**Hand-over note: visit to a rural network operator**

They are replacing worn-out units in small fenced outdoor substations. They want a sealed, oil-immersed distribution transformer that needs no breather or drying agent. Volume is 500 a year. Our works cost should stay near €2,600.

- **Rating:** 40 kVA, three-phase, 10 kV to 400 V, 50 Hz, Yyn0, to IEC 60076. Impedance 4.5 %, within a tenth of itself. Impulse level 75 kV.
- **Losses:** at most 85 W idle and 1,020 W on load at 75 °C.
- **Voltage setting:** two steps of 2.5 % each way, set by hand from outside with the supply off. The oil stays sealed.
- **Climate:** -40 to +40 °C. Top oil may rise 60 K.
- **Room:** 1,000 wide, 650 deep and 1,100 mm high, terminals included.
- **Access:** 10 kV arrives at the rear and 400 V leaves at the front. Drain, earth terminals, oil level and temperature must be reached or read from the front.
- **Plinth:** existing M12 bolts, 440 mm apart across the front and 520 mm front to rear, tightened from above.
- **Lifting:** their hoist takes 500 kg, oil included.
- **Terminals:** M12 studs for cable lugs. One fitter tightens them to 15 Nm with one spanner.
- **Spare bushings:** they stock 250 A types to EN 50180 and EN 50386. The first needs a 74 mm hole with four M10 studs on a 123 mm circle, the second a 28 mm hole.
- **10 kV side:** live parts at least 120 mm apart in air, with 240 mm of creepage.
- **Tank:** must hold 0.5 bar once without leaking. A lasting bulge is acceptable.
- **Theft:** oil gets stolen, so an opened drain must show.

**Design reasoning**

**What the brief asks of the parts**

Line currents are 40,000/(√3 × 10,000) = 2.31 A and 57.7 A. A short at the LV terminals draws about 57.7/0.045 = 1.3 kA. The tank holds 115 litres of oil, which gains about 115 × (0.00075 - 0.00004) = 0.08 l/K on the steel. From -40 °C to a hot 80 °C that is 9.6 litres, with nowhere to go in a sealed tank.

**1. Let the tank breathe, not a gas cushion**

A rigid tank with gas over the oil is the first alternative. To squeeze the gas by no more than a quarter, 9.6 litres of swing need 38 litres of gas. Over a plan of 0.70 × 0.272 m that adds 200 mm, and the unit becomes 1,200 high against 1,100 allowed. So the tank is filled completely, and hollow steel fins spring out and in.

**2. Put the breathing at the rear**

A fin wall's deflection grows with the fourth power of its depth, and the volume it sweeps with the fifth. Equal fins front and rear could be 185 deep in the room given. The front ones could be only 390 high, because drain and earth terminals need the wall below. Together they would sweep (185/215)^5 × (1 + 390/625), about three quarters of what one rear wall of 215 gives.

- The rear wall has 17 fins of 1 mm sheet, 215 deep and 625 high. Their faces total 4.6 m².
- The front has ten fins of 1.2 mm sheet, 84 deep, mainly for cooling.
- The walls are set slack at 40 °C. At -40 °C they give 80 × 0.08 = 6.4 litres, a mean of 1.4 mm per rear face.
- The rear plinth bolts fall midway between two fins, in a gap of 29 that is open from above. The feet run out to the fin tips to reach them.

**3. Iron and copper sized for the losses**

The core has three limbs in four steps within Ø110, with about 80 cm² of iron. At 88 LV turns each turn carries 2.62 V, so the flux is 2.62/(4.44 × 50 × 0.0080) = 1.48 T. About 116 kg of iron at 0.58 W/kg, plus a quarter for the corners, gives 84 W. Running at 1.7 T would save 13 % of the iron, but loss rises at least with the square of flux: 84 × 1.32 × 0.87 = 96 W, over the limit.

The windings are copper: 8 × 2.8 strip for LV and Ø1.12 wire for HV. Their resistance costs about 770 W at 75 °C. Aluminium in the same space would cost 1.6 times that, about 1,230 W, and fail.

**4. Keep the coils tight after drying**

The coils stand on pressboard, which shrinks by an estimated 1.2 mm in the oven. Clamps fixed to the yoke would then leave them loose in a short circuit. The upper clamps therefore slide on the yoke and press on the coils alone, with 4 mm of take-up. Each of four tie rods carries five nested pairs of disc springs, and 2 × 1,360 N gives 2.7 kN a rod.

**5. Change taps without opening the oil**

Links under the cover would mean breaking the seal. One rotary switch serves all three phases through a single neck with two O-rings. The taps lie near the star end, so its phases differ by only (154 + 110) × 2.62 × √3 = 1.2 kV. The knob is lifted 5 mm off a pointed tooth, turned 18° a step and let down.

**6. Bushings that tolerate fired porcelain and one spanner**

Porcelain sizes scatter by 3 %, so pockets and flange bores are loose and rubber does the sealing. Spacers or stop rings set each gasket's squeeze. A square brass collar brazed on each stem sits in a square pocket and stops it turning. HV bushings stand 174 apart.

**7. Closing, relieving and draining**

The 5 mm cover is held by 28 M8 bolts. Steel stop bars let its gasket go from 8 to 6 and no further. A relief valve in the filler lifts at 0.05 bar: 163 mm² × 0.005 N/mm² = 0.8 N of spring and weight. The drain has a plug on a cone seat under a cap, and a sealing wire ties the cap to a screw.

**How the pieces are made at 500 a year**

- **Tank, cover, feet, clamps:** S235, laser-cut and folded. The cost aim rules out press dies spread over so few parts, so shapes are flat blanks with straight bends.
- **Fin walls:** folded from strip and welded in.
- **Rims, stop bars, fin rods:** sawn stock.
- **Stems, bushing caps, valve body and poppet, drain plug, contacts:** turned brass.
- **Core:** sheared 0.23 mm sheet, stacked with interleaved 45° joints.
- **Coils:** wound from paper-covered copper strip and enamelled copper wire.
- **Insulation:** wound paper tubes, cut pressboard and beech wedges.
- **Bushings:** glazed, fired porcelain, with laser-cut aluminium flanges on the HV side and die-cut nitrile gaskets.
- **Switch housing, knob and its cap, index ring, valve hood, LV stop rings:** injection moulded, with draft on the tall walls.
- **Bought:** thermometer, level gauge, fasteners, disc springs, O-rings, cable lugs, wire and oil.

**Order of assembly**

1. Weld, leak-test and paint the tank.
2. Weld and paint the cover; fit bushings and tap switch.
3. Stack the bottom yoke and limbs between the lower clamps; bolt on the skids.
4. Lower the coils over the limbs and wedge them; lace in the top yoke.
5. Fit the upper clamps and springs. Dry, run the tie nuts down again, then lock the clamps.
6. Hang the core from the cover and connect the leads.
7. Lower it over the tank's locating pins and bolt the cover.
8. Fit the thermometer and level gauge. Fill under vacuum, close the filler with the relief valve at 20 °C and draw off 5 litres with no air let in. Cap and seal the drain.

**Check against the brief**

- **Ratio and taps:** met; 2,200/88 = 25, and 55 turns a step is 2.5 %. Set from outside.
- **Impedance:** estimated at 4.4 %; to be tested. **Impulse:** to be tested. **Short circuit:** not shown; the coil forces must be worked out to IEC 60076-5.
- **Losses:** 84 W idle, and 1,020 W allowed on load with leads and stray loss; both to be tested.
- **Oil rise:** 1,104 W over 5.2 m² of fins is 212 W/m², or about 35 K mean; to be tested.
- **Climate:** to be tested, including the nitrile seals at -40 °C. Ordinary nitrile stiffens near -30 °C, so a low-temperature grade must be specified.
- **Room:** met; 880 × 585 × 1,000.
- **Plinth:** met with the unit cold; at the rear a 26 mm socket on a long extension fits the 29 mm gap, and at the front there is 230 mm of free height between feet and fins.
- **Front access:** met; drain and earth terminals sit 66 up on the front wall, gauge, dial and LV stems along the cover's front, HV stems behind.
- **Mass:** met; 420 kg. **Lifting:** each lug carries 2,060 N, or 6 MPa across its eye. The cover plate around it is weaker and is to be tested. The deep rear fins put the centre of mass behind the lugs, so the unit hangs slightly tilted.
- **Terminal torque:** to be tested; the porcelains themselves are held by friction.
- **Bushing holes:** met; 74 with four M10 studs on 123, and 28.
- **HV air gap:** not yet sure; 174 - 50 = 124 between caps, provided the cable lugs point to the rear, but each bushing can shift 1.5 in its flange and 0.5 on the studs, which can leave only 120, and less with the caps' own play. The pitch must grow, or the caps be set to a gauge. **Creepage:** met; about 300.
- **0.5 bar:** to be tested, with the relief valve blanked off; the fins will keep a bulge.
- **Drain seal:** met once the wire is threaded through cap and screw and sealed; wire and seal are consumables.
- **Cost:** not costed; quotes must be set against the €2,600. Die-free sheet work and one stem diameter for all seven terminals serve it.

**Trade-offs I accept, and one open point**

- The rear fins' tip folds are estimated to reach yield at the two extremes: relief lifting at 115 °C, and idle at -45 °C. The first tank needs a pressure-cycle test. This point stays open: fold stress and fatigue life must be worked out before release, and sheet or fold radius changed if they fall short.
- Swell capacity is about 7 % of the oil, with little in reserve.
- Below 80 °C the top of the tank is under slight vacuum, so a leak draws air in.
- Whoever opens the filler must top up at 20 °C and draw off the 5 litres again.

design.py (build123d, millimetres) builds the pieces and their assembly, and ends with product, the parts list, where each made piece names the folder of its shop programs. Its other words: bodies: what moves as one, the first standing still; joins: how the copies of a body hold; joints: a tree, each at 0 in the pose drawn; stops: copies that meet at the end of a range; followers: pushed along until they touch; springs: their two ends; order: each copy with the way it comes from, and how far; show: about six seconds of the product at work; yearly: how many are made in a year; spec: the ratings, loads, sizes and flows of such a product; tools: tool points with their payload; harnesses: wires and cables with their ends, holds and runs, cut to length; fills: oil, gas, sand, potting or vacuum in a vessel, not drawn. Part 1 of 4:

FILE: design.py
"""Sealed oil-immersed distribution transformer, 40 kVA, 10/0.4 kV, Yyn0, with a five-step off-circuit tap switch."""
import math

from build123d import *


# ---------------------------------------------------------------- standard parts
HEX_FLATS = {5: 8, 6: 10, 8: 13, 10: 16, 12: 18}
HEAD_H = {6: 4, 8: 5.3, 10: 6.4, 12: 7.5}
NUT_H = {5: 4.7, 6: 5.2, 8: 6.8, 10: 8.4, 12: 10.8}
WASHER_BORE = {5: 5.3, 6: 6.4, 8: 8.4, 10: 10.5, 12: 13}
WASHER_T = {6: 1.6, 8: 1.6, 10: 2, 12: 2.5}
CLEARANCE = {5: 5.5, 6: 6.6, 8: 9, 10: 11, 12: 13.5}
COARSE = {4: 0.7, 5: 0.8, 8: 1.25, 10: 1.5, 12: 1.75}
THIN_NUT_H = {10: 5, 12: 6}
LOCK_WASHER_BORE = {6: 6.1, 8: 8.1, 10: 10.2, 12: 12.2}
LOCK_WASHER_D, LOCK_WASHER_T = {6: 11.8, 8: 14.8, 10: 18.1, 12: 21.1}, {6: 1.6, 8: 2, 10: 2.2, 12: 2.5}
WAVE_WASHER_T = 0.5
FINE = 1.5
RELIEF_W, RELIEF_DEPTH = 3, 1.15  # DIN 76 relief of the fine threads
LEAD_IN, MOUTH = 1, 0.5  # chamfer at a thread's tip; countersink beyond its major radius
ROOT_R = 0.5  # at the roots of moulded ribs, posts and spigots
DRILL_POINT = 0.3  # length of a drill's point, in diameters
WELD_NUT_FLATS, WELD_NUT_H = 14, 6.5  # M8, under the rim behind the cover's skirt
WELD_NUT_HOLE, WELD_NUT_PILOT_H = 10.5, 0.9  # DIN 929: its pilot centres it in this hole

# ---------------------------------------------------------------- tank
# The tank breathes with its oil, about 0.08 l a kelvin, nearly all of it in the deep rear fins, which spring 6.6 l out and as much in without yielding.
# It is filled at 20 C and closed, and 5 l are drawn off at the drain with no air let in: its walls are then slack at 40 C.
# From 20 C the oil swells by 7 % (115 C) before the relief valve lifts; at -45 C the fins' channels are still 2 wide.
# An inner fault's surge, which outruns the valve, is borne once: it leaves the fins swollen, but tight.
RELIEF_BAR, VACUUM_BAR, SURGE_BAR, OIL_LITRES = 0.05, -0.15, 0.5, 115  # pressures at the valve
LENGTH, WIDTH, HEIGHT = 880, 560, 1000
TANK_L, TANK_W = 708, 280
FOOT_W, FOOT_T, FOOT_PITCH, FOOT_HOLE = 60, 3, 440, 14
FOOT_L, FOOT_H, FOOT_Y, FOOT_HOLE_PITCH = 560, 25, 75, 520  # each rear hole lies midway between two fins, 20 from their tips
PAN_T, RIM_T = 4, 4
PAN_L = TANK_L - 2 * PAN_T
INNER_L, INNER_W = TANK_L - 2 * RIM_T, TANK_W - 2 * RIM_T
FLOOR_Z = FOOT_H + PAN_T
WALL_Z, WALL_H, WALL_LAP = 258, 390, 25
WALL_TOP = WALL_Z + WALL_H
REAR_WALL_Z, REAR_WALL_H, REAR_WALL_LAP = 40, 625, 10
PAN_H, PAN_REAR_H = WALL_Z + WALL_LAP - FOOT_H, REAR_WALL_Z + REAR_WALL_LAP - FOOT_H
END_T, END_R, SEAM_LIP = 2, 2, 11.5
GUSSET_H, GUSSET_T = 12, 4
FIN_WALL_L = TANK_L + 2 * SEAM_LIP
FRONT_FINS = {"count": 10, "pitch": 68, "depth": 84, "height": WALL_H, "width": 9, "sheet": 1.2}
REAR_FINS = {"count": 17, "pitch": 40, "depth": 215, "height": REAR_WALL_H, "width": 11, "sheet": 1}  # sized for the oil's swell
FIN_FOLD_R = 2
FIN_ROD_D, FIN_ROD_END, FIN_ROD_INSET = 6, 8, 6
REAR_ROD_INSET = 60  # the rear rods lie across the fins' ends, clear of a spanner on the foundation bolts
RIM_Z, RIM_W, RIM_H = 692, 35, 55
GASKET_T, GASKET_W, GASKET_OFFSET = 8, 10, 3
BOLT_PITCH, BOLT_OFFSET, BOLTS_LONG, BOLTS_SHORT = 78, 24, 10, 4
STOP_W, STOP_T = 16, 6  # flat bars that limit the gasket's squeeze to a quarter
LONG_STOP_L, SHORT_STOP_L = INNER_L + 2 * BOLT_OFFSET + STOP_W, INNER_W + 2 * BOLT_OFFSET - STOP_W
PLATE_L, PLATE_H, PLATE_T, HOLDER_T = 158, 98, 0.8, 2
PLATE_X, PLATE_Z = -3 * FRONT_FINS["pitch"], 557
RIVET_D, RIVET_INSET = 3, 6
FITTING_Z = 66
EARTH_X, EARTH_BOSS_D, EARTH_BOSS_L = (-310, 165), 25, 28
BOSS_BASE, BOSS_UNTAPPED = 6, 10  # from a boss's welded face to its hole and to its thread
TAG_D, TAG_T, TAG_Z = 26, 1, 95
LOCATOR_D, LOCATOR_H, LOCATOR_CONE, LOCATOR_Y = 20, 63, 25, 112  # they centre the active part before the cover's skirts reach the rim

# ---------------------------------------------------------------- drain, measured out from the pan's wall
DRAIN_X, DRAIN_D, DRAIN_SPIGOT = 311, 42, 28
DRAIN_SHOULDER, DRAIN_END, DRAIN_CAP_END = 30, 52, 76
DRAIN_THREAD, DRAIN_BORE, DRAIN_SEAT, SEAT_LAND, DRAIN_TAPPED = 30, 12, 14, 0.5, 26
PLUG_THREAD, PLUG_NOSE, PLUG_BORE, PLUG_FLATS, PLUG_HEAD = 20, 15, 8, 22, 10
PLUG_TIP, PLUG_PORT_AT, PLUG_PORT, PLUG_SHOULDER, PLUG_DRILLED = 12, 24, 6, 55, 45
SEAL_SCREW, SEAL_SCREW_AT, SEAL_SCREW_ANGLE, SEAL_SCREW_TAPPED, SEAL_SCREW_DRILLED = 4, 23, 24, 7.5, 9
SEAL_SCREW_L, SEAL_WIRE_HOLE, SEAL_WIRE_INSET = 6, 2, 5
FLAT_SEAL_D, FLAT_SEAL_BORE, FLAT_SEAL_T = 35, 28, 2
FLAT_SEAL_ROOM, FLAT_SEAL_GAP = 38, 1.6  # its recess: metal meets metal at a fifth of squeeze
DRAIN_CAP_L = DRAIN_CAP_END - DRAIN_SHOULDER
DRAIN_CAP_CROWN, DRAIN_CAP_PILOT, DRAIN_CAP_TAPPED = 5, 5.5, 27

# ---------------------------------------------------------------- cover
COVER_L, COVER_W, COVER_T, SKIRT_H = 780, 356, 5, 22
UNDER_Z = RIM_Z + STOP_T
COVER_Z = UNDER_Z + COVER_T
COVER_HOLE = 10  # ISO 273 coarse, for the welded rim's scatter
EAR_Y, EAR_W, EAR_ANGLE, EAR_ROOT = 95, 50, 45, COVER_L / 2 + 1
EAR_HOLE = 22  # for lashing
STRAP_AT, STRAP_W, STRAP_T, STRAP_R = (INNER_L / 2 + BOLT_OFFSET, BOLT_PITCH / 2), 20, 0.5, 2  # bonds the cover to the tank at one bolt
STRAP_Z, STRAP_BACK = RIM_Z - RIM_T - WELD_NUT_H - STRAP_T, COVER_L / 2 - STRAP_AT[0] + STRAP_R
STRAP_PATH = [(-STRAP_W / 2, STRAP_T / 2), (STRAP_BACK, STRAP_T / 2), (STRAP_BACK, COVER_Z - STRAP_Z + STRAP_T / 2), (-STRAP_W / 2, COVER_Z - STRAP_Z + STRAP_T / 2)]
LUG_X, LUG_W, LUG_H, LUG_T, LUG_CHAMFER, LUG_HOLE, LUG_HOLE_Z = 272, 80, 85, 8, 16, 40, 45
RISER_X, RISER_Y, RISER_SIZE, RISER_WALL, RISER_R = 305, -100, 40, 3, 4
FILLER_TOP, GAUGE_TOP, RISER_HEAD_T, RISER_THREAD = 907, 784, 10, 30
POCKET_AT, POCKET_D, POCKET_H = (233, -103), 40, 12
POCKET_TUBE, POCKET_BORE, POCKET_DEPTH, POCKET_DRILLED, POCKET_SCREW = 16, 9, 72, 74, 5
THERMOMETER_STEM_L, SPIGOT_L = 70, 13
DIAL_Z, DIAL_TURN, DIAL_D, DIAL_CASE_D, DIAL_WINDOW = 759, 32, 80, 72, 66
DIAL_FRONT, DIAL_BACK, DIAL_BEZEL, DIAL_RECESS = 24, 23, 13, 9
GAUGE_BODY_H, GAUGE_GLASS_D, GAUGE_GLASS_H, GAUGE_WELL = 19, 27, 43, 8
FLOAT_D, FLOAT_H, FLOAT_ROD, FLOAT_TRAVEL = 24, 45, 4, 20
MARKER_D, MARKER_H = 19, 18

# ---------------------------------------------------------------- relief valve on the filler, measured up from its collar
VALVE_COLLAR_D, VALVE_FLATS, VALVE_HEX_Z, VALVE_HEX_TOP = 40, 34, 1, 13
VALVE_BARREL, VALVE_NECK_TOP, VALVE_TOP = 30, 20, 31
VALVE_BORE, VALVE_CHAMBER, VALVE_SEAT, VENT_D, VENT_Z = 14, 22, 12, 5, 16.5
LIP_D, LIP_H, LIP_GROOVE = 14.8, 1, 3
POPPET_D, POPPET_T, POPPET_STEM, POPPET_LIFT, POPPET_SEAL_T, POPPET_SQUEEZE = 19, 2.5, 6, 4, 2, 0.1
POPPET_NECK, POPPET_BUTTON, POPPET_BUTTON_H = 5, 7, 1.5
POPPET_Z = VALVE_SEAT + POPPET_SEAL_T - POPPET_SQUEEZE
VALVE_SPRING_D, VALVE_SPRING_WIRE, VALVE_SPRING_COILS, POPPET_WEIGHT = 13, 0.7, 8, 0.09  # the weight in newtons
VALVE_SPRING_L, VALVE_SPRING_N = VALVE_TOP - POPPET_Z - POPPET_T, RELIEF_BAR / 10 * math.pi * ((VALVE_BORE + LIP_D) / 4) ** 2 - POPPET_WEIGHT
HOOD_D, HOOD_H, HOOD_RIBS = 50, 20, 16
HOOD_WALL, HOOD_SOCKET = 3, 9
HOOD_PIN_D, HOOD_PIN_L, HOOD_PIN_R, HOOD_PIN_DROP = 3, 12, 24, 4.5

# ---------------------------------------------------------------- bushings, 250 A, with M12 stems
STEM = 12
HV_GASKET_T, HV_GASKET_GAP, LV_GASKET_T, LV_GASKET_GAP = 5, 4, 4, 3  # spacers and stop rings set the gaps
HV_SEAT_Z, LV_SEAT_Z = COVER_Z + HV_GASKET_GAP, COVER_Z + LV_GASKET_GAP
STEM_SEAL_BORE, STEM_SEAL_D, STEM_SEAL_T, STEM_SEAL_CONE, STEM_SEAL_GAP = 11, 21, 5, (22, 26), 4
CAP_WASHER_T, CAP_WASHER_PLAY = 1.5, 0.5
STEM_COLLAR_W, STEM_COLLAR_R, STEM_COLLAR_BORE, STEM_COLLAR_H = 20, 2, 12.1, 12
KEY_POCKET_W, KEY_POCKET_DEPTH, CUSHION_T = 21.5, 10, 2  # the square pocket takes the collar though it is fired 3 % small
CAP_T, CAP_H, CAP_HOLE = 8, 14, 12.5
HV_X, HV_Y, HV_PITCH = 19, 80, 174
HV_HOLE, HV_STUD_CIRCLE, HV_STUD_L = 74, 123, 50  # EN 50180 tank face for 12 kV 250 A, four M10 studs
HV_H, HV_BODY_D, HV_HEAD_D, HV_FOOT_D, HV_FOOT_H = 224, 71, 40, 90, 15
HV_SHED_D, HV_SHED_Z, HV_SHED_T = 136, (71, 175), 9
HV_TAIL_D, HV_TAIL_L, HV_BORE, HV_BORE_TOP = 68, 66, 30, 190
HV_CAP_D, HV_CAP_BORE, HV_CAP_SKIRT = 50, HV_HEAD_D + 3, 3
HV_ROD_L, HV_THREAD_L, HV_SLEEVE_D, HV_SLEEVE_L = 400, (58, 48), 20, 240  # upper and lower thread; plain to 7 above the seal
FLANGE_D, FLANGE_T, FLANGE_EAR = 110, 12, 26
COLLAR_D, COLLAR_T, FLANGE_BORE, FLANGE_RECESS = 99, 5, 93, 99.5  # the bore passes a foot that is fired 3 % large
SPACER_D, SPACER_H = 18, HV_GASKET_GAP + HV_FOOT_H
LV_X, LV_Y, LV_PITCH = 16, -100, 90
LV_HOLE = 28  # EN 50386 tank face for 1 kV 250 A
LV_H, LV_D, LV_WAIST_D, LV_HEAD_D, LV_BASE_H, LV_SHED_Z, LV_SHED_T = 52, 48, 33, 35, 14, 36, 6
LV_CAP_D, LV_CAP_BORE, LV_CAP_SKIRT, LV_TOP = 42, LV_HEAD_D + 2, 3, 826
LV_SPIGOT_D, LV_SPIGOT_L, LV_INNER_H, LV_ROD_L, LV_THREAD_L = 26, 20, 32, 195, (57, 28)
LV_SOCKET_DEPTH, LV_GASKET_D, STOP_RING_BORE = 12, 38, 42
PORCELAIN_BORE = 14
HV_ROOT_R, LV_ROOT_R = 0.8, 0.5  # between seat and spigot

# ---------------------------------------------------------------- core and coils: 2.62 V a turn at 1.48 T
LV_VOLTS, HV_VOLTS, LV_AMPS, HV_AMPS, HZ = 400, 10000, 57.7, 2.31, 50
LV_TURNS, LV_STRIP = 88, (8, 2.8)  # four layers, so that start and finish lie at the top
# The HV winding has 15 layers of 154 turns of enamelled wire, with two sheets of 0.12 epoxy-dotted paper for the 810 V between layers.
# It starts (line) at the top of the innermost layer and ends (star) at the foot of the outermost. It is parted between the last two
# layers, which have three taps each, 55 turns apart; so the switch has 1.2 kV between its phases. 2200 turns work on the middle tap.
HV_LAYERS, LAYER_TURNS, HV_WIRE = 15, 154, 1.12
HV_TURNS = HV_LAYERS * LAYER_TURNS
TURN_VOLTS = LV_VOLTS / math.sqrt(3) / LV_TURNS
LIMB_PITCH, WINDOW_H, LAMINATION = 220, 264, 0.23
PACKETS = ((100, 45), (85, 69), (65, 88), (40, 102))  # strip width and stack over it: four steps, 80 cm2 of iron
# High-permeability sheet M85-23P (0.58 W/kg at this flux), in step-lap: two sheets a step, five steps 2 apart. As built, 84 W idle.
BOOKS, MITRE_LAP = (4, 2, 2, 1), 4  # books in each half packet; only the outermost steps are drawn, a book thick
YOKE_H, STACK = PACKETS[0][0], PACKETS[-1][1]
SKID_L, SKID_W, SKID_H, SKID_T = 260, 60, 25, 4
BOARD_T, SHIELD_T, SHIELD_R = 2, 5, 50
CORE_Z = FLOOR_Z + SKID_H + BOARD_T
WINDOW_Z = CORE_Z + YOKE_H
CORE_TOP = WINDOW_Z + WINDOW_H + YOKE_H
# The upper clamps slide on the top yoke and bear on the coils alone: the yoke stands this much above their pressing face, and sleeves and wedges end as far below it.
TAKE_UP = 4
PRESS_H, SLEEVE_H = WINDOW_H - TAKE_UP, WINDOW_H - 2 * TAKE_UP
PRESS_Z = WINDOW_Z + PRESS_H
CLAMP_TOP = PRESS_Z + YOKE_H
CLAMP_L, CLAMP_W, CLAMP_T = 620, 45, 4
LOWER_CLAMP_L = INNER_L - 14  # with the skids, it leads the active part down the tank to the pins' points
CLAMP_Y = STACK / 2 + BOARD_T
FLANGE_HOLE_Y = CLAMP_Y + 27
CROSS_X, CROSS_L, TIE_L, TIE_TAIL = 290, 160, 320, 25
TIE_SLEEVE_BORE, TIE_SLEEVE_D = 10.1, 17
# On each tie rod five nested pairs of disc springs, DIN 2093 A 20, are pressed in by 1.5 and give 2.7 kN: 3 kN on an outer coil, 5 on the middle one.
DISC_D, DISC_BORE, DISC_T, DISC_CONE, DISC_NEST, DISC_PACKS = 20, 10.2, 1.1, 0.15, 2, 5  # the cone as fitted; free, it is 0.45
DISC_PACK_H = DISC_NEST * DISC_T + DISC_CONE
HANGER_X, HANGER_L, HANGER_BOSS_D, HANGER_BOSS_L, HANGER_GRIP = 265, 200, 25, 35, 20
BUFFER_D, BUFFER_H, BUFFER_SQUEEZE, HANGER_PLAY = 25, 25, 4, 4  # the active part stands on the floor; these take up the tank's depth, +-3
LV_COIL_ID, LV_COIL_OD = 117, 142
LIMB_ROD_D, LIMB_SLAT_W, LIMB_SLAT_T = 8, 20, 5
LIMB_ROD_PITCH = PACKETS[2][0] + LIMB_ROD_D, PACKETS[1][1] + LIMB_ROD_D
LIMB_D = math.hypot(*LIMB_ROD_PITCH) + LIMB_ROD_D  # the sleeve's bore: 2.2 clear of the limb's corners, and wedged afterwards
COIL_OD, COIL_H, WINDING_H = 210, 220, 200  # both windings are of one height, which keeps a fault's axial force small
BAND_W, BAND_T, BAND_INSET = 25, 1, 5
BAND_PITCH = WINDING_H - BAND_W - 2 * BAND_INSET
DUCT, DUCT_STRIP_W, DUCT_STRIPS, BARRIER_T = 4, 8, 8, 3
BARRIER_ID = LV_COIL_OD + 2 * DUCT
BARRIER_OD = BARRIER_ID + 2 * BARRIER_T
HV_COIL_ID, HV_COIL_OD = BARRIER_OD + 2 * DUCT, COIL_OD - 2 * BAND_T
BLOCK_L, BLOCK_W, BLOCK_H, BLOCK_ANGLES = 46, 24, (PRESS_H - COIL_H) / 2 - SHIELD_T, (60, 120, 240, 300)
COIL_Z = WINDOW_Z + SHIELD_T + BLOCK_H
COIL_TOP = COIL_Z + COIL_H
EDGE_RING_H = (COIL_H - WINDING_H) / 2
WINDING_TOP = COIL_TOP - EDGE_RING_H
PHASE_BARRIER_W = 100
EARTH_STRIP_X, EARTH_STRIP_W, EARTH_STRIP_T, EARTH_STRIP_DROP = 188, 20, 0.3, 55
EARTH_STRIP_Y, EARTH_STRIP_END, EARTH_STRIP_R = PACKETS[-2][1] / 2, FLANGE_HOLE_Y + 14, 1
EARTH_STRIP_PATH = [(EARTH_STRIP_Y + EARTH_STRIP_T / 2, -EARTH_STRIP_DROP), (EARTH_STRIP_Y + EARTH_STRIP_T / 2, EARTH_STRIP_T / 2), (EARTH_STRIP_END, EARTH_STRIP_T / 2)]
BUFFER_TOP = CLAMP_TOP + BUFFER_H - BUFFER_SQUEEZE
BOND_SPAN, BOND_RISE = HANGER_X - EARTH_STRIP_X, BUFFER_TOP + WASHER_T[12] + NUT_H[12] - CLAMP_TOP - EARTH_STRIP_T
BOND_PATH = [(-STRAP_W / 2, STRAP_T / 2), (BOND_SPAN / 2, STRAP_T / 2), (BOND_SPAN / 2, BOND_RISE + STRAP_T / 2), (BOND_SPAN + STRAP_W / 2, BOND_RISE + STRAP_T / 2)]

# ---------------------------------------------------------------- leads
BAR_W, BAR_T, BAR_OFFSET, BAR_LAP, BAR_FOOT = 15, 2, 11, 14, 2
FINISH_Y, LINE_BAR_Y, LINE_BAR_TOP = -70.4, -108, 555  # from the winding's outer layer
START_Y, STAR_BAR_Y, STAR_BAR_TOP = -62, -116, 490  # from its inner layer
BAR_LEVEL, BAR_HOLE_INSET = 10, 10
BAR_WRAP_Y, BAR_WRAP_L, BAR_WRAP_T = -74, 30, 2
NEUTRAL_W, NEUTRAL_TAB_X, NEUTRAL_TAB_H = 20, -180, LINE_BAR_TOP - STAR_BAR_TOP
HV_LUG_T, HV_LUG_BARREL, HV_LUG_REACH = 1, 5, 22
LV_LUG_T, LV_LUG_BARREL, STEM_LUG_REACH, BAR_LUG_REACH = 2, 10, 28, 24
BAR_LUG_ANGLES, STEM_LUG_ANGLES = (100, 60, 110, 125), (195, 155, 180, 35)  # the ways that the links n, a, b and c leave; c keeps away from the thermometer's pocket
CLEAT_L, CLEAT_T, CLEAT_FROM, CLEAT_TO, CLEAT_SEAT_L, CLEAT_BOLT_X = 610, 10, 62, 128, 340, 110
RAIL_Z, RAIL_SEAT_L = PRESS_Z + CLAMP_T, 192
RAIL_STUD, RAIL_STUD_L, RAIL_STUD_X = 6, 25, 84  # clinched flush, so that nothing earthed stands out toward the line leads
SCREEN_Y, SCREEN_GROOVE_W, SCREEN_GROOVE_DEPTH = 105, 2.5, 3
SCREEN_Z = RAIL_Z + CLEAT_T - SCREEN_GROOVE_DEPTH
SCREEN_H = CLAMP_TOP + SCREEN_GROOVE_DEPTH - 1 - SCREEN_Z
WALL_SCREEN_Z, WALL_SCREEN_H = 380, 210
ARCH_X, ARCH_H, ARCH_RISE, ARCH_LEG_W, ARCH_EYE_Y = -70, 60, 28, 16, -20
TAP_LEAD_Y, TAP_LEAD_Z, LINE_LEAD_OFFSET = 116, 560, -70
LINE_GAP_W, TAP_GAP_W, TAP_GAP_Y, TAP_ROOT_Y = 12, 40, 93, 101
TAP_LUG_T, TAP_LUG_D, TAP_LUG_BARREL, TAP_LUG_REACH = 0.8, 10, 4, 11
TAP_BUNDLE_D, HV_LEAD_D, BAR_SLOT_W = 9.5, 5, 3
BRIDGE_L, BRIDGE_W, BRIDGE_H, BRIDGE_Y = 24, 12, 10, 68
STAR_Z = COIL_Z + EDGE_RING_H + BAND_INSET + BAND_W + 3  # the star leads come out from under the lower bands
STAR_CLEAT_OFFSET, STAR_CLEAT_TOE, STAR_CLEAT_FACE, STAR_CLEAT_H = 25, 85, 107, 70
STAR_SCREEN_L, STAR_SCREEN_H = 520, 110

# ---------------------------------------------------------------- tap switch
TAP_AT, TAP_STEP, TAP_POSITIONS = (105, 0), 18, 5
TAP_SWING = TAP_STEP * (TAP_POSITIONS - 1) / 2
KNOB_D, KNOB_Z, KNOB_H, KNOB_WALL, KNOB_RIBS, KNOB_CAP_H = 48, 738, 23, 3, 10, 15
KNOB_THREAD, KNOB_THREAD_L = 42, 6  # M42 x 1.5 for the cap
KNOB_BORE = 40.2  # under the thread's crests, so that the mould's core draws straight out through them
INDEX_H, INDEX_R, INDEX_POST_W, INDEX_POST_FOOT, INDEX_POST_T = 17, 18, 8, 12, 4.5
TICK_W, TICK_H = 1.2, 6
GLAND_NUT_D, GLAND_NUT_H = 30, 14
HOOK_HOLE, HOOK_HOLE_DEPTH, HOOK_ANGLES = 4.2, 2, (45, 135, 225, 315)  # for a hook spanner DIN 1810 B 30-32
NECK_D, NECK_FOOT_D, NECK_THREAD_Z, NECK_TOP = 22, 22.5, 718, 735
NECK_KEYS, NECK_KEY_R, NECK_KEY_H, NECK_KEY_PLAY = {90: 5, 270: 3.5}, 15, 18, 0.08  # angle and width: unequal, so that they fit one way
DRAFT = 0.6  # degrees
TOOTH_W, TOOTH_H, TOOTH_POINT, KNOB_LIFT = 3.2, 5, 1.5, 5
NOTCH_W, NOTCH_L, NOTCH_MOUTH = 3.35, 5.3, 0.6
SPINDLE_D, SPINDLE_END_D, SPINDLE_Z, SPINDLE_TOP = 14, 12, 666, KNOB_Z + 26
DRIVE_PIN_D, DRIVE_PIN_L, DRIVE_PIN_REACH, DRIVE_PIN_Z = 4, 35, 20, 8  # it stands out further on one side, so that the knob fits one way
DRIVE_SLOT_W, DRIVE_SLOT_H, DRIVE_RIB_W, DRIVE_RIB_H = 4.05, 10.5, 8, 13
SPINDLE_PLAY, SPINDLE_SCREW, SPINDLE_TAPPED, SPINDLE_DRILLED = 0.1, 5, 10, 13
O_RING_BORE, O_RING_CORD, O_RING_ROOT, O_RING_GROOVE, O_RING_Z = 9.5, 2.5, 9.6, 3.2, (706, 724)  # greased, and squeezed by 12 %
CIRCLIP_GROOVE, CIRCLIP_SLOT, CIRCLIP_T = 13.4, 1.1, 1
KNOB_HUB_D, KNOB_SPRING_D, KNOB_SPRING_WIRE, KNOB_WASHER_D, KNOB_WASHER_T = 21, 15, 1, 24, 2
SWITCH_GASKET_T, SWITCH_GASKET_GAP, SWITCH_STOP_D = 3, 2.4, 31
SWITCH_Z = UNDER_Z - SWITCH_GASKET_GAP
BELL_TOP_D, BELL_MOUTH_D, BELL_RIM_D, BELL_H, BELL_WALL = 48, 88, 134, 56, 4
PHASE_RIB_T, PHASE_RIB_H, PHASE_RIB_R = 2.5, 12, 45.5
CROSS_PIN_D, CROSS_PIN_L, CROSS_PIN_Z = 5, 40, 677
CONTACT_R, CONTACT_D, CONTACT_H, CONTACT_STUD, CONTACT_STUD_L, CONTACT_RELIEF = 55, 10, 20, 5, 12, (2, 0.65)
TAP_STUD_L, TAP_STUD_RELIEF = 9, (1.5, 0.65)
PHASE_ANGLES = (240, 120, 0)
ROLLER_D, ROLLER_BORE, ROLLER_H, ROLLER_TRAVEL = 20, 12, 12, 2.5
HALF_STEP = math.radians(TAP_STEP / 2)
ROLLER_R = CONTACT_R * math.cos(HALF_STEP) - math.sqrt(((ROLLER_D + CONTACT_D) / 2) ** 2 - (CONTACT_R * math.sin(HALF_STEP)) ** 2)
CONTACT_Z = SWITCH_Z - BELL_H
ROTOR_D, ROTOR_STEM_D, ROTOR_FLOOR = 88, 24, 4
ROLLER_Z = CONTACT_Z - 1 - ROLLER_H
PLUNGER_D, PLUNGER_L, CONTACT_SPRING_D, CONTACT_SPRING_WIRE, CONTACT_SPRING_L = 8, 12, 5.5, 0.7, 13
PLUNGER_BORE, PLUNGER_DRILLED = 6, 10
PLUNGER_R = ROLLER_R - ROLLER_D / 2 - PLUNGER_L + PLUNGER_DRILLED
RING_POCKET_W, RING_POCKET_R = ROLLER_D + 2.4, 6.5  # the ring floats by 1.6 degrees, twice the play of pin, tooth and keys, and so finds both its contacts
POCKET_BACK_R = ROLLER_R - ROLLER_D / 2 - ROLLER_TRAVEL
SPRING_BORE_DEPTH = PLUNGER_L - PLUNGER_DRILLED + CONTACT_SPRING_L - ROLLER_TRAVEL - DRILL_POINT * (PLUNGER_D - CONTACT_SPRING_D)  # the drill's cone centres the spring
ROTOR_TOP = SWITCH_Z - BELL_WALL - 0.5 - ROLLER_Z
CONTACT_SPRING_COILS, CONTACT_SPRING_N, KNOB_SPRING_COILS, KNOB_SPRING_N = 9, 10, 3, 9  # newtons as fitted
KNOB_SPRING_L = SPINDLE_TOP - KNOB_Z - DRIVE_RIB_H

STANDING = (Align.CENTER, Align.CENTER, Align.MIN)
HANGING = (Align.CENTER, Align.CENTER, Align.MAX)


# ================================================================ sketch helpers
def outline(corners, plane=Plane.XY):
    """A closed outline through corners (u, v), or (u, v, radius) where a corner is rounded."""
    with BuildSketch(plane) as sketch:
        with BuildLine():
            Polyline(*[c[:2] for c in corners], close=True)
        make_face()
        for corner in corners:
            if len(corner) == 3:
                fillet(sketch.vertices().sort_by_distance((*corner[:2], 0))[0], corner[2])
    return sketch.sketch


def half_section(*corners):
    """The section (radius, z) of a round piece."""
    return outline(corners, Plane.XZ)


def threaded_end(d, shoulder, tip, relief=RELIEF_W, depth=RELIEF_DEPTH, lead=LEAD_IN):
    """Corners of an outside thread, from the relief at its shoulder to its chamfered tip."""
    way, r = math.copysign(1, tip - shoulder), d / 2
    return [(r - depth, shoulder), (r - depth, shoulder + way * relief), (r, shoulder + way * (relief + depth)), (r, tip - way * lead), (r - lead, tip)]


def blind_hole(d, depth, tapped=0):
    """A drilled hole from z = 0 downward, with its point; d is the thread if it is tapped."""
    core = d - COARSE[d] if tapped else d
    mouth = [(d / 2, 0), (d / 2, -tapped), (core / 2, -tapped)] if tapped else [(d / 2, 0)]
    with BuildPart() as hole:
        revolve(half_section((0, 0), *mouth, (core / 2, -depth), (0, -depth - DRILL_POINT * core)), Axis.Z)
    return hole.part


def bent_section(path, t, radius, plane):
    """The section of sheet t thick along a centre line, with an inside radius at each bend."""
    points = [Vector(p) for p in path]
    ways = [(b - a).normalized() for a, b in zip(points, points[1:])]
    sides = {1: [], -1: []}
    for point, before, after in zip(points, [ways[0], *ways], [*ways, ways[-1]]):
        mitre = Vector(0, 0, 1).cross(before + after) * (t / 2 / (1 + before.dot(after)))
        turn = before.cross(after).Z
        for side, corners in sides.items():
            corner = point + mitre * side
            rounded = [radius if turn * side > 0 else radius + t] if abs(turn) > 1e-6 else []
            corners.append((corner.X, corner.Y, *rounded))
    return outline(sides[1] + sides[-1][::-1], plane)


def ring(bore, outside, height):
    with BuildPart() as part:
        with BuildSketch():
            Circle(outside / 2)
            Circle(bore / 2, mode=Mode.SUBTRACT)
        extrude(amount=height)
    return part.part


def rod(d, length, edge=0.6, align=STANDING):
    with BuildPart() as part:
        Cylinder(d / 2, length, align=align)
        chamfer(part.edges().filter_by(GeomType.CIRCLE), edge)
    return part.part


def hexagon(flats, height):
    """A hexagon with its corners chamfered at both ends."""
    corner = flats / math.sqrt(3)
    drop = (corner - flats / 2) * 0.8
    with BuildPart() as part:
        with BuildSketch():
            RegularPolygon(corner, 6)
        extrude(amount=height)
        revolve(half_section((0, 0), (flats / 2 - 0.1, 0), (corner + 0.1, drop), (corner + 0.1, height - drop), (flats / 2 - 0.1, height), (0, height)), Axis.Z, mode=Mode.INTERSECT)
    return part.part


def row(count, pitch, middle=0):
    return [middle + (i - (count - 1) / 2) * pitch for i in range(count)]


def polar(radius, angle):
    return radius * math.cos(math.radians(angle)), radius * math.sin(math.radians(angle))


def bearing(x, y):
    return math.degrees(math.atan2(y, x))


LIMB_XS = row(3, LIMB_PITCH)
LINE_LEAD_XS = [x + LINE_LEAD_OFFSET for x in LIMB_XS]
STAR_CLEATS = [(i, LIMB_XS[i - 1] + side * STAR_CLEAT_OFFSET) for i, side in ((1, 1), (2, -1), (2, 1), (3, -1))]  # phase and x
HV_XS, LV_XS = row(3, HV_PITCH, HV_X), row(4, LV_PITCH, LV_X)
BOLT_SPOTS = [(x, s * (INNER_W / 2 + BOLT_OFFSET)) for s in (-1, 1) for x in row(BOLTS_LONG, BOLT_PITCH)]
BOLT_SPOTS += [(s * (INNER_L / 2 + BOLT_OFFSET), y) for s in (-1, 1) for y in row(BOLTS_SHORT, BOLT_PITCH)]
STUD_SPOTS = [polar(HV_STUD_CIRCLE / 2, a) for a in range(45, 360, 90)]
BAR_SPOTS = [(NEUTRAL_TAB_X, STAR_BAR_Y - BAR_T)] + [(x + BAR_OFFSET, LINE_BAR_Y) for x in LIMB_XS]
TIE_HOLE = (LIMB_PITCH / 2, CLEARANCE[10], 1)  # x, diameter and flange: 1 faces the coils
LOWER_CLAMP_HOLES = [TIE_HOLE, (LIMB_PITCH, CLEARANCE[10], -1)]
UPPER_CLAMP_HOLES = [TIE_HOLE, (RAIL_STUD_X, RAIL_STUD, 1), (HANGER_X, CLEARANCE[12], -1), (EARTH_STRIP_X, CLEARANCE[8], -1), (CLEAT_BOLT_X, CLEARANCE[8], -1)]
SKID_HOLES = [(FLANGE_HOLE_Y, CLEARANCE[10]), (LOCATOR_Y, LOCATOR_D + 2)]  # y and diameter
NOTCH_ANGLES = row(TAP_POSITIONS, TAP_STEP, -90)
CONTACT_ANGLES = [a for phase in PHASE_ANGLES for a in row(TAP_POSITIONS + 1, TAP_STEP, phase)]


# ================================================================ standard parts
def make_nut(d, heights=NUT_H):
    with BuildPart() as nut:
        add(hexagon(HEX_FLATS[d], heights[d]))
        Hole(d / 2)
    return nut.part


def make_weld_nut():
    """As welded, with its projections melted down."""
    with BuildPart() as nut:
        add(hexagon(WELD_NUT_FLATS, WELD_NUT_H))
        Cylinder(WELD_NUT_HOLE / 2 - 0.05, WELD_NUT_PILOT_H, align=HANGING)
        Hole(4)
    return nut.part


def make_bolt(d, length):
    with BuildPart() as bolt:
        Cylinder(d / 2, length, align=HANGING)
        chamfer(bolt.edges().sort_by(Axis.Z)[0], 0.6)
        add(hexagon(HEX_FLATS[d], HEAD_H[d]))
    return bolt.part


def make_washer(d):
    return ring(WASHER_BORE[d], 2 * d, WASHER_T[d])


def make_lock_washer(d):
    """Split spring washer, pressed flat."""
    outside, t = LOCK_WASHER_D[d], LOCK_WASHER_T[d]
    with BuildPart() as washer:
        add(ring(LOCK_WASHER_BORE[d], outside, t))
        with Locations(Pos(outside / 2, 0, t / 2) * Rot(X=30)):
            Box(outside / 2, 0.5, 4 * t, mode=Mode.SUBTRACT)
    return washer.part


def make_wave_washer(d):
    return ring(WASHER_BORE[d], 2 * d, WAVE_WASHER_T)


def make_disc_spring():
    """As fitted; its outer edge stands on z = 0."""
    r, bore = DISC_D / 2, DISC_BORE / 2
    with BuildPart() as disc:
        revolve(half_section((r, 0), (r, DISC_T), (bore, DISC_CONE + DISC_T), (bore, DISC_CONE)), Axis.Z)
    return disc.part


def make_threaded_rod(d, length):
    return rod(d, length, align=HANGING)


def make_flange_stud():
    r, collar, collar_h = 5, 6.5, 4
    with BuildPart() as stud:
        revolve(half_section((0, 0), (collar, 0), (collar, collar_h, 1.4), (r, collar_h), (r, HV_STUD_L - 1), (r - 1, HV_STUD_L), (0, HV_STUD_L)), Axis.Z)
    return stud.part


def make_rail_stud():
    """Flush-head clinch stud; z = 0 is the flange's far face."""
    with BuildPart() as stud:
        Cylinder(RAIL_STUD / 2, RAIL_STUD_L, align=STANDING)
        chamfer(stud.edges().sort_by(Axis.Z)[-1], 0.6)
    return stud.part


def make_cable_lug(thread, palm_t, barrel_d, reach, palm_d=None):
    """Crimped copper lug: its palm lies on z = 0 round the hole, and its barrel points along +x."""
    barrel_l = 1.2 * barrel_d
    with BuildPart() as lug:
        with BuildSketch():
            Circle((palm_d or thread + 9) / 2)
            Rectangle(reach - barrel_l + 2, 0.8 * barrel_d, align=(Align.MIN, Align.CENTER))
            Circle(WASHER_BORE[thread] / 2, mode=Mode.SUBTRACT)
        extrude(amount=palm_t)
        with Locations(Pos(reach, 0, barrel_d / 2 + 0.1) * Rot(Y=90)):
            Cylinder(barrel_d / 2, barrel_l, align=HANGING)
            Cylinder(0.35 * barrel_d, barrel_d, align=HANGING, mode=Mode.SUBTRACT)
    return lug.part


def make_socket_screw(d, length, head_d, head_h, key, edge):
    with BuildPart() as screw:
        revolve(half_section((0, -length), (d / 2 - 0.5, -length), (d / 2, 0.5 - length), (d / 2, 0), (head_d / 2, 0), (head_d / 2, head_h, edge), (0, head_h)), Axis.Z)
        with BuildSketch(Plane.XY.offset(head_h)):
            RegularPolygon(key / 2, 6, major_radius=False)
        extrude(amount=-0.55 * head_h, mode=Mode.SUBTRACT)
    return screw.part


def make_seal_screw():
    """Slotted, with a cross hole for the seal's wire."""
    r, length, head_d, head_h, slot = SEAL_SCREW / 2, SEAL_SCREW_L, 7, 5, 1
    with BuildPart() as screw:
        revolve(half_section((0, -length), (r - 0.5, -length), (r, 0.5 - length), (r, 0), (head_d / 2, 0), (head_d / 2, head_h, 1), (0, head_h)), Axis.Z)
        with Locations((0, 0, head_h)):
            Box(head_d, slot, slot, align=HANGING, mode=Mode.SUBTRACT)
        with Locations(Pos(Z=SEAL_WIRE_HOLE) * Rot(Y=90)):
            Hole(SEAL_WIRE_HOLE / 2)
    return screw.part


def make_set_screw(d, length, key):
    with BuildPart() as screw:
        add(make_threaded_rod(d, length))
        with BuildSketch():
            RegularPolygon(key / 2, 6, major_radius=False)
        extrude(amount=-key, mode=Mode.SUBTRACT)
    return screw.part


def make_rivet():
    head, rise, grip = 5.2, 1.8, PLATE_T + HOLDER_T
    with BuildPart() as rivet:
        revolve(half_section((0, rise), (head / 2, rise, 1.7), (head / 2, 0), (RIVET_D / 2, 0), (RIVET_D / 2, -grip), (head / 2, -grip), (head / 2, -grip - rise, 1.7), (0, -grip - rise)), Axis.Z)
    return rivet.part


def make_o_ring():
    with BuildPart() as seal:
        Torus((O_RING_BORE + O_RING_CORD) / 2, O_RING_CORD / 2)
    return seal.part


def make_circlip():
    inner, back, lug, gap, hole = CIRCLIP_GROOVE / 2, 2.1, 3.5, 3.3, 1.7
    with BuildPart() as clip:
        with BuildSketch():
            Circle(inner + back)
            Rectangle(gap + 2 * lug, inner + lug, align=(Align.CENTER, Align.MAX))
            Circle(inner + lug, mode=Mode.INTERSECT)
            Circle(inner, mode=Mode.SUBTRACT)
            Rectangle(gap, 2 * inner, align=(Align.CENTER, Align.MAX), mode=Mode.SUBTRACT)
            with Locations(*[polar(inner + lug / 2, a) for a in (-114, -66)]):
                Circle(hole / 2, mode=Mode.SUBTRACT)
        extrude(amount=CIRCLIP_T)
    return clip.part


def make_spring_pin(d, length):
    wall, slot = d / 5, 0.12 * d
    with BuildPart() as pin:
        add(rod(d, length, wall / 2, HANGING))
        Hole(d / 2 - wall)
        Box(slot, d, length, align=(Align.CENTER, Align.MAX, Align.MAX), mode=Mode.SUBTRACT)
    return pin.part


def make_drive_pin():
    return rod(DRIVE_PIN_D, DRIVE_PIN_L, 0.4)


# ================================================================ tank
def make_pan():
    """Floor, lower front wall and rear upstand, folded from one plate."""
    y, z = (TANK_W - PAN_T) / 2, PAN_T / 2
    with BuildPart() as pan:
        extrude(bent_section([(-y, PAN_H), (-y, z), (y, z), (y, PAN_REAR_H)], PAN_T, PAN_T, Plane.YZ), PAN_L / 2, both=True)
        with BuildSketch(Plane.XZ):
            with Locations((DRAIN_X, FITTING_Z - FOOT_H)):
                Circle(DRAIN_SPIGOT / 2)
        extrude(amount=TANK_W, mode=Mode.SUBTRACT)
    return pan.part


def make_pan_end():
    with BuildPart() as end:
        Box(TANK_W, PAN_H, PAN_T, align=(Align.CENTER, Align.MIN, Align.MIN))
    return end.part


def channel(length, width, height, t, holes):
    """A folded channel that stands on its legs, with holes (y, diameter) along its back."""
    x, z = (width - t) / 2, height - t / 2
    with BuildPart() as part:
        extrude(bent_section([(-x, 0), (-x, z), (x, z), (x, 0)], t, t, Plane.XZ), length / 2, both=True)
        for y, d in holes:
            with Locations((0, y, height), (0, -y, height)):
                Hole(d / 2)
    return part.part


def make_foot():
    return channel(FOOT_L, FOOT_W, FOOT_H, FOOT_T, [(FOOT_HOLE_PITCH / 2, FOOT_HOLE)])  # for M12 foundation bolts


def fin_wall(count, pitch, depth, height, width, sheet):
    """Hollow fins, folded from one strip and open to the oil over its height; their sides spring out and in as the oil swells and shrinks."""
    roots, from_wall = [(x, 0, height / 2) for x in row(count, pitch, FIN_WALL_L / 2)], (Align.CENTER, Align.MIN, Align.CENTER)
    with BuildPart() as wall:
        Box(FIN_WALL_L, sheet, height, align=Align.MIN)
        with Locations(*roots):
            Box(width, depth, height, align=from_wall)
        fillet(wall.edges().filter_by(Axis.Z).group_by(Axis.Y)[-1], FIN_FOLD_R + sheet)
        with Locations(*roots):
            Box(width - 2 * sheet, depth - sheet, height - 2 * sheet, align=from_wall, mode=Mode.SUBTRACT)
        fillet(wall.edges().filter_by(Axis.Z).group_by(Axis.Y)[-2], FIN_FOLD_R)
    return wall.part


def make_front_fin_wall():
    return fin_wall(**FRONT_FINS)


def make_rear_fin_wall():
    return fin_wall(**REAR_FINS)


def make_end_wall():
    """Its lips turn outward and are edge-welded to the fin walls."""
    x, y = END_T / 2, (TANK_W - END_T) / 2
    with BuildPart() as wall:
        extrude(bent_section([(SEAM_LIP, -y), (x, -y), (x, y), (SEAM_LIP, y)], END_T, END_R, Plane.XY), WALL_H, dir=(0, 0, 1))
    return wall.part


def make_seam_gusset():
    """Closes the end of a corner seam."""
    with BuildPart() as gusset:
        extrude(outline([(0, 0), (SEAM_LIP, 0), (0, GUSSET_H)]), GUSSET_T / 2, both=True)
    return gusset.part


def rim_bar(inner_length, bolts):
    """A mitred angle: its corner lies on the x axis, one leg points along +y and the other down."""
    half = inner_length / 2
    with BuildPart() as bar:
        extrude(outline([(0, 0), (RIM_W, 0), (RIM_W, -RIM_T), (RIM_T, -RIM_T), (RIM_T, -RIM_H), (0, -RIM_H)], Plane.YZ), half + RIM_W, both=True)
        extrude(outline([(-half, 0), (half, 0), (half + RIM_W, RIM_W), (-half - RIM_W, RIM_W)]), RIM_H, both=True, mode=Mode.INTERSECT)
        with Locations(*[(x, BOLT_OFFSET) for x in row(bolts, BOLT_PITCH)]):
            Hole(WELD_NUT_HOLE / 2)
    return bar.part


def make_long_rim():
    return rim_bar(INNER_L, BOLTS_LONG)


def make_short_rim():
    return rim_bar(INNER_W, BOLTS_SHORT)


def stop_bar(length, bolts):
    """The cover's bolts pass through it and so clamp solid steel; the four bars keep sun and rain off the gasket."""
    with BuildPart() as bar:
        Box(length, STOP_W, STOP_T, align=STANDING)
        with GridLocations(BOLT_PITCH, 0, bolts, 1):
            Hole(CLEARANCE[8] / 2)
    return bar.part


def make_long_stop():
    return stop_bar(LONG_STOP_L, BOLTS_LONG)


def make_short_stop():
    return stop_bar(SHORT_STOP_L, BOLTS_SHORT)


def fin_rod_length(fins):
    return (fins["count"] - 1) * fins["pitch"] + 2 * FIN_ROD_END


def make_front_fin_rod():
    return rod(FIN_ROD_D, fin_rod_length(FRONT_FINS), 0.3, Align.CENTER)


def make_rear_fin_rod():
    return rod(FIN_ROD_D, fin_rod_length(REAR_FINS), 0.3, Align.CENTER)


def riveted_plate(t):
    with BuildPart() as plate:
        with BuildSketch():
            RectangleRounded(PLATE_L, PLATE_H, 2)
            with GridLocations(PLATE_L - 2 * RIVET_INSET, PLATE_H - 2 * RIVET_INSET, 2, 2):
                Circle(RIVET_D / 2 + 0.1, mode=Mode.SUBTRACT)
        extrude(amount=t)
    return plate.part


def make_plate_holder():
    return riveted_plate(HOLDER_T)


def make_rating_plate():
    return riveted_plate(PLATE_T)


def weld_boss(thread_d, d, length):
    """Tapped blind; its solid base keeps the thread out of the seam's heat."""
    with BuildPart() as boss:
        Cylinder(d / 2, length, align=STANDING)
        with Locations((0, 0, length)):
            add(blind_hole(thread_d, length - BOSS_BASE, length - BOSS_UNTAPPED), mode=Mode.SUBTRACT)
        levels = boss.edges().filter_by(GeomType.CIRCLE).group_by(Axis.Z)
        chamfer(levels[0] + levels[-1], MOUTH)
    return boss.part


def make_earth_boss():
    return weld_boss(STEM, EARTH_BOSS_D, EARTH_BOSS_L)  # M12 earth terminal, EN 50216-4


def make_earth_tag():
    with BuildPart() as tag:
        Cylinder(TAG_D / 2, TAG_T, align=STANDING)
    return tag.part


def make_locating_pin():
    r = LOCATOR_D / 2
    with BuildPart() as pin:
        revolve(half_section((0, 0), (r, 0), (r, LOCATOR_H - LOCATOR_CONE), (1, LOCATOR_H), (0, LOCATOR_H)), Axis.Z)
    return pin.part


def make_cover_gasket():
    length, width, corner = INNER_L + 2 * GASKET_OFFSET, INNER_W + 2 * GASKET_OFFSET, 3
    with BuildPart() as gasket:
        with BuildSketch():
            RectangleRounded(length + 2 * GASKET_W, width + 2 * GASKET_W, corner + GASKET_W)
            RectangleRounded(length, width, corner, mode=Mode.SUBTRACT)
        extrude(amount=GASKET_T)
    return gasket.part

# ================================================================ drain
def make_drain_stub():
    """Welded body: a conical seat for the plug, M20 x 1.5 inside and M30 x 1.5 outside."""
    r, spigot, bore, tapped = DRAIN_D / 2, DRAIN_SPIGOT / 2 - 0.2, DRAIN_BORE / 2, PLUG_THREAD / 2
    chamber, thread_from, floor = tapped - FINE / 2, DRAIN_END - DRAIN_TAPPED, DRAIN_SEAT + SEAT_LAND
    with BuildPart() as stub:
        revolve(half_section((bore, -PAN_T), (spigot - 0.5, -PAN_T), (spigot, 0.5 - PAN_T), (spigot, 0), (r, 0), (r, DRAIN_SHOULDER - MOUTH), (r - MOUTH, DRAIN_SHOULDER),
                             *threaded_end(DRAIN_THREAD, DRAIN_SHOULDER, DRAIN_END), (tapped + MOUTH, DRAIN_END), (tapped, DRAIN_END - MOUTH),
                             (tapped, thread_from), (chamber, thread_from), (chamber, floor), (bore + SEAT_LAND, floor), (bore, DRAIN_SEAT)), Axis.Z)
        with Locations(Plane((r, 0, SEAL_SCREW_AT), z_dir=(1, 0, 0))):
            add(blind_hole(SEAL_SCREW, SEAL_SCREW_DRILLED, SEAL_SCREW_TAPPED), mode=Mode.SUBTRACT)  # for the tamper seal's screw
    return stub.part


def make_drain_plug():
    """Hollow plug: backed off its seat, it lets oil through the cross hole and out of its head."""
    nose, tip = PLUG_NOSE / 2, DRAIN_BORE / 2 - (DRAIN_SEAT - PLUG_TIP)
    with BuildPart() as plug:
        revolve(half_section((0, PLUG_SHOULDER), *threaded_end(PLUG_THREAD, PLUG_SHOULDER, DRAIN_SHOULDER, lead=PLUG_THREAD / 2 - nose),
                             (nose, PLUG_TIP + nose - tip), (tip, PLUG_TIP), (0, PLUG_TIP)), Axis.Z)
        with Locations((0, 0, PLUG_SHOULDER)):
            add(hexagon(PLUG_FLATS, PLUG_HEAD))
        with Locations((0, 0, PLUG_SHOULDER + PLUG_HEAD)):
            add(blind_hole(PLUG_BORE, PLUG_DRILLED), mode=Mode.SUBTRACT)
        with Locations(Pos(Z=PLUG_PORT_AT) * Rot(X=90)):
            Hole(PLUG_PORT / 2)
    return plug.part


def make_drain_cap():
    """A plain pilot in its mouth starts the fine thread square. The seal's wire passes through its corner and the screw on the stub."""
    r, tapped, ceiling = DRAIN_D / 2, DRAIN_THREAD / 2, DRAIN_CAP_L - DRAIN_CAP_CROWN
    core, recess = tapped - FINE / 2, FLAT_SEAL_ROOM / 2
    with BuildPart() as cap:
        revolve(half_section((tapped, DRAIN_CAP_PILOT + MOUTH), (tapped + MOUTH, DRAIN_CAP_PILOT), (tapped + MOUTH, FLAT_SEAL_GAP), (recess, FLAT_SEAL_GAP, 0.4), (recess, 0),
                             (r - MOUTH, 0), (r, MOUTH), (r, DRAIN_CAP_L, 2), (0, DRAIN_CAP_L), (0, ceiling), (core, ceiling), (core, DRAIN_CAP_TAPPED), (tapped, DRAIN_CAP_TAPPED)), Axis.Z)
        with Locations(Plane((r, 0, DRAIN_CAP_L - SEAL_WIRE_INSET), z_dir=(1, 0, -1))):
            Hole(SEAL_WIRE_HOLE / 2)
    return cap.part


def make_flat_seal():
    return ring(FLAT_SEAL_BORE, FLAT_SEAL_D, FLAT_SEAL_T)  # lies in the relief behind its thread


# ================================================================ cover and its fittings
def neck_keys(end_play, side_play):
    """The section of the two keys on the switch's neck, at their foot."""
    with BuildSketch() as sketch:
        for angle, width in NECK_KEYS.items():
            with Locations(Rot(Z=angle) * Pos(NECK_KEY_R + end_play, 0)):
                RectangleRounded(NECK_KEY_R - SPINDLE_D / 2 - 1, width + 2 * side_play, 0.8, align=(Align.MAX, Align.CENTER))
    return sketch.sketch


def cover_holes(bolt_spots=BOLT_SPOTS):
    with BuildSketch() as holes:
        with Locations(*bolt_spots):
            Circle(COVER_HOLE / 2)
        with Locations(*[(x, HV_Y) for x in HV_XS]):
            Circle(HV_HOLE / 2)
        with Locations(*[(x, LV_Y) for x in LV_XS]):
            Circle(LV_HOLE / 2)
        with Locations((-RISER_X, RISER_Y), (RISER_X, RISER_Y)):
            Circle(RISER_THREAD / 2)
        with Locations(POCKET_AT):
            Circle(POCKET_TUBE / 2 + 0.2)
        with Locations(TAP_AT):
            Circle(NECK_FOOT_D / 2 + 0.25)
            add(neck_keys(0.25, 0.15))
    return holes.sketch


def make_cover():
    """Plate with drip skirts along its sides and four lashing ears folded down at its ends."""
    slant, mid = math.radians(EAR_ANGLE), COVER_T / 2
    knee = EAR_ROOT + (COVER_T + mid) * math.tan(slant / 2)
    reach = LENGTH / 2 - mid * math.sin(slant) - knee
    tip = (knee + reach, mid - reach * math.tan(slant))
    side, skirt = (COVER_W - COVER_T) / 2, COVER_T - SKIRT_H
    ear_face = Plane((tip[0], 0, tip[1]), x_dir=(math.cos(slant), 0, -math.sin(slant)), z_dir=(math.sin(slant), 0, math.cos(slant)))
    with BuildPart() as ear:
        extrude(bent_section([(COVER_L / 2, mid), (knee, mid), tip], COVER_T, COVER_T, Plane.XZ), EAR_W / 2, both=True)
        fillet(ear.edges().filter_by(Axis((0, 0, 0), ear_face.z_dir)).group_by(Axis.X)[-1], EAR_W / 5)
        with Locations(ear_face.location * Pos(-EAR_W / 2, 0)):
            Hole(EAR_HOLE / 2)
    with BuildPart() as cover:
        extrude(bent_section([(-side, skirt), (-side, mid), (side, mid), (side, skirt)], COVER_T, COVER_T, Plane.YZ), COVER_L / 2, both=True)
        with Locations(*[Rot(Z=a) * Pos(0, y) for a in (0, 180) for y in (-EAR_Y, EAR_Y)]):
            add(ear.part)
        extrude(cover_holes(), COVER_T, mode=Mode.SUBTRACT)
    return cover.part


def make_bonding_strap():
    """Reaches round the cover's edge, from a bare spot under one bolt's washer to the rim's weld nut."""
    with BuildPart() as strap:
        extrude(bent_section(STRAP_PATH, STRAP_T, STRAP_R, Plane.XZ), STRAP_W / 2, both=True)
        Hole(CLEARANCE[8] / 2)
    return strap.part


def make_lifting_lug():
    """Slings of 1.2 m or more clear the HV sheds."""
    with BuildPart() as lug:
        with BuildSketch() as flat:
            Rectangle(LUG_W, LUG_H, align=(Align.CENTER, Align.MIN))
            chamfer(flat.vertices().group_by(Axis.Y)[-1], LUG_CHAMFER)
            with Locations((0, LUG_HOLE_Z)):
                Circle(LUG_HOLE / 2, mode=Mode.SUBTRACT)
        extrude(amount=LUG_T)
    return lug.part


def riser(top):
    with BuildPart() as tube:
        with BuildSketch():
            RectangleRounded(RISER_SIZE, RISER_SIZE, RISER_R)
            RectangleRounded(RISER_SIZE - 2 * RISER_WALL, RISER_SIZE - 2 * RISER_WALL, RISER_R - RISER_WALL, mode=Mode.SUBTRACT)
        extrude(amount=top - RISER_HEAD_T - COVER_Z)
    return tube.part


def make_filler_tube():
    return riser(FILLER_TOP)


def make_gauge_tube():
    return riser(GAUGE_TOP)


def make_tube_head():
    with BuildPart() as head:
        with BuildSketch():
            RectangleRounded(RISER_SIZE, RISER_SIZE, RISER_R)
        extrude(amount=RISER_HEAD_T)
        with Locations((0, 0, RISER_HEAD_T - FLAT_SEAL_GAP)):
            CounterSinkHole(RISER_THREAD / 2, RISER_THREAD / 2 + MOUTH, counter_sink_angle=90)  # M30 x 1.5
            Cylinder(FLAT_SEAL_ROOM / 2, FLAT_SEAL_GAP, align=STANDING, mode=Mode.SUBTRACT)
    return head.part


def make_hanger_boss():
    return weld_boss(STEM, HANGER_BOSS_D, HANGER_BOSS_L)
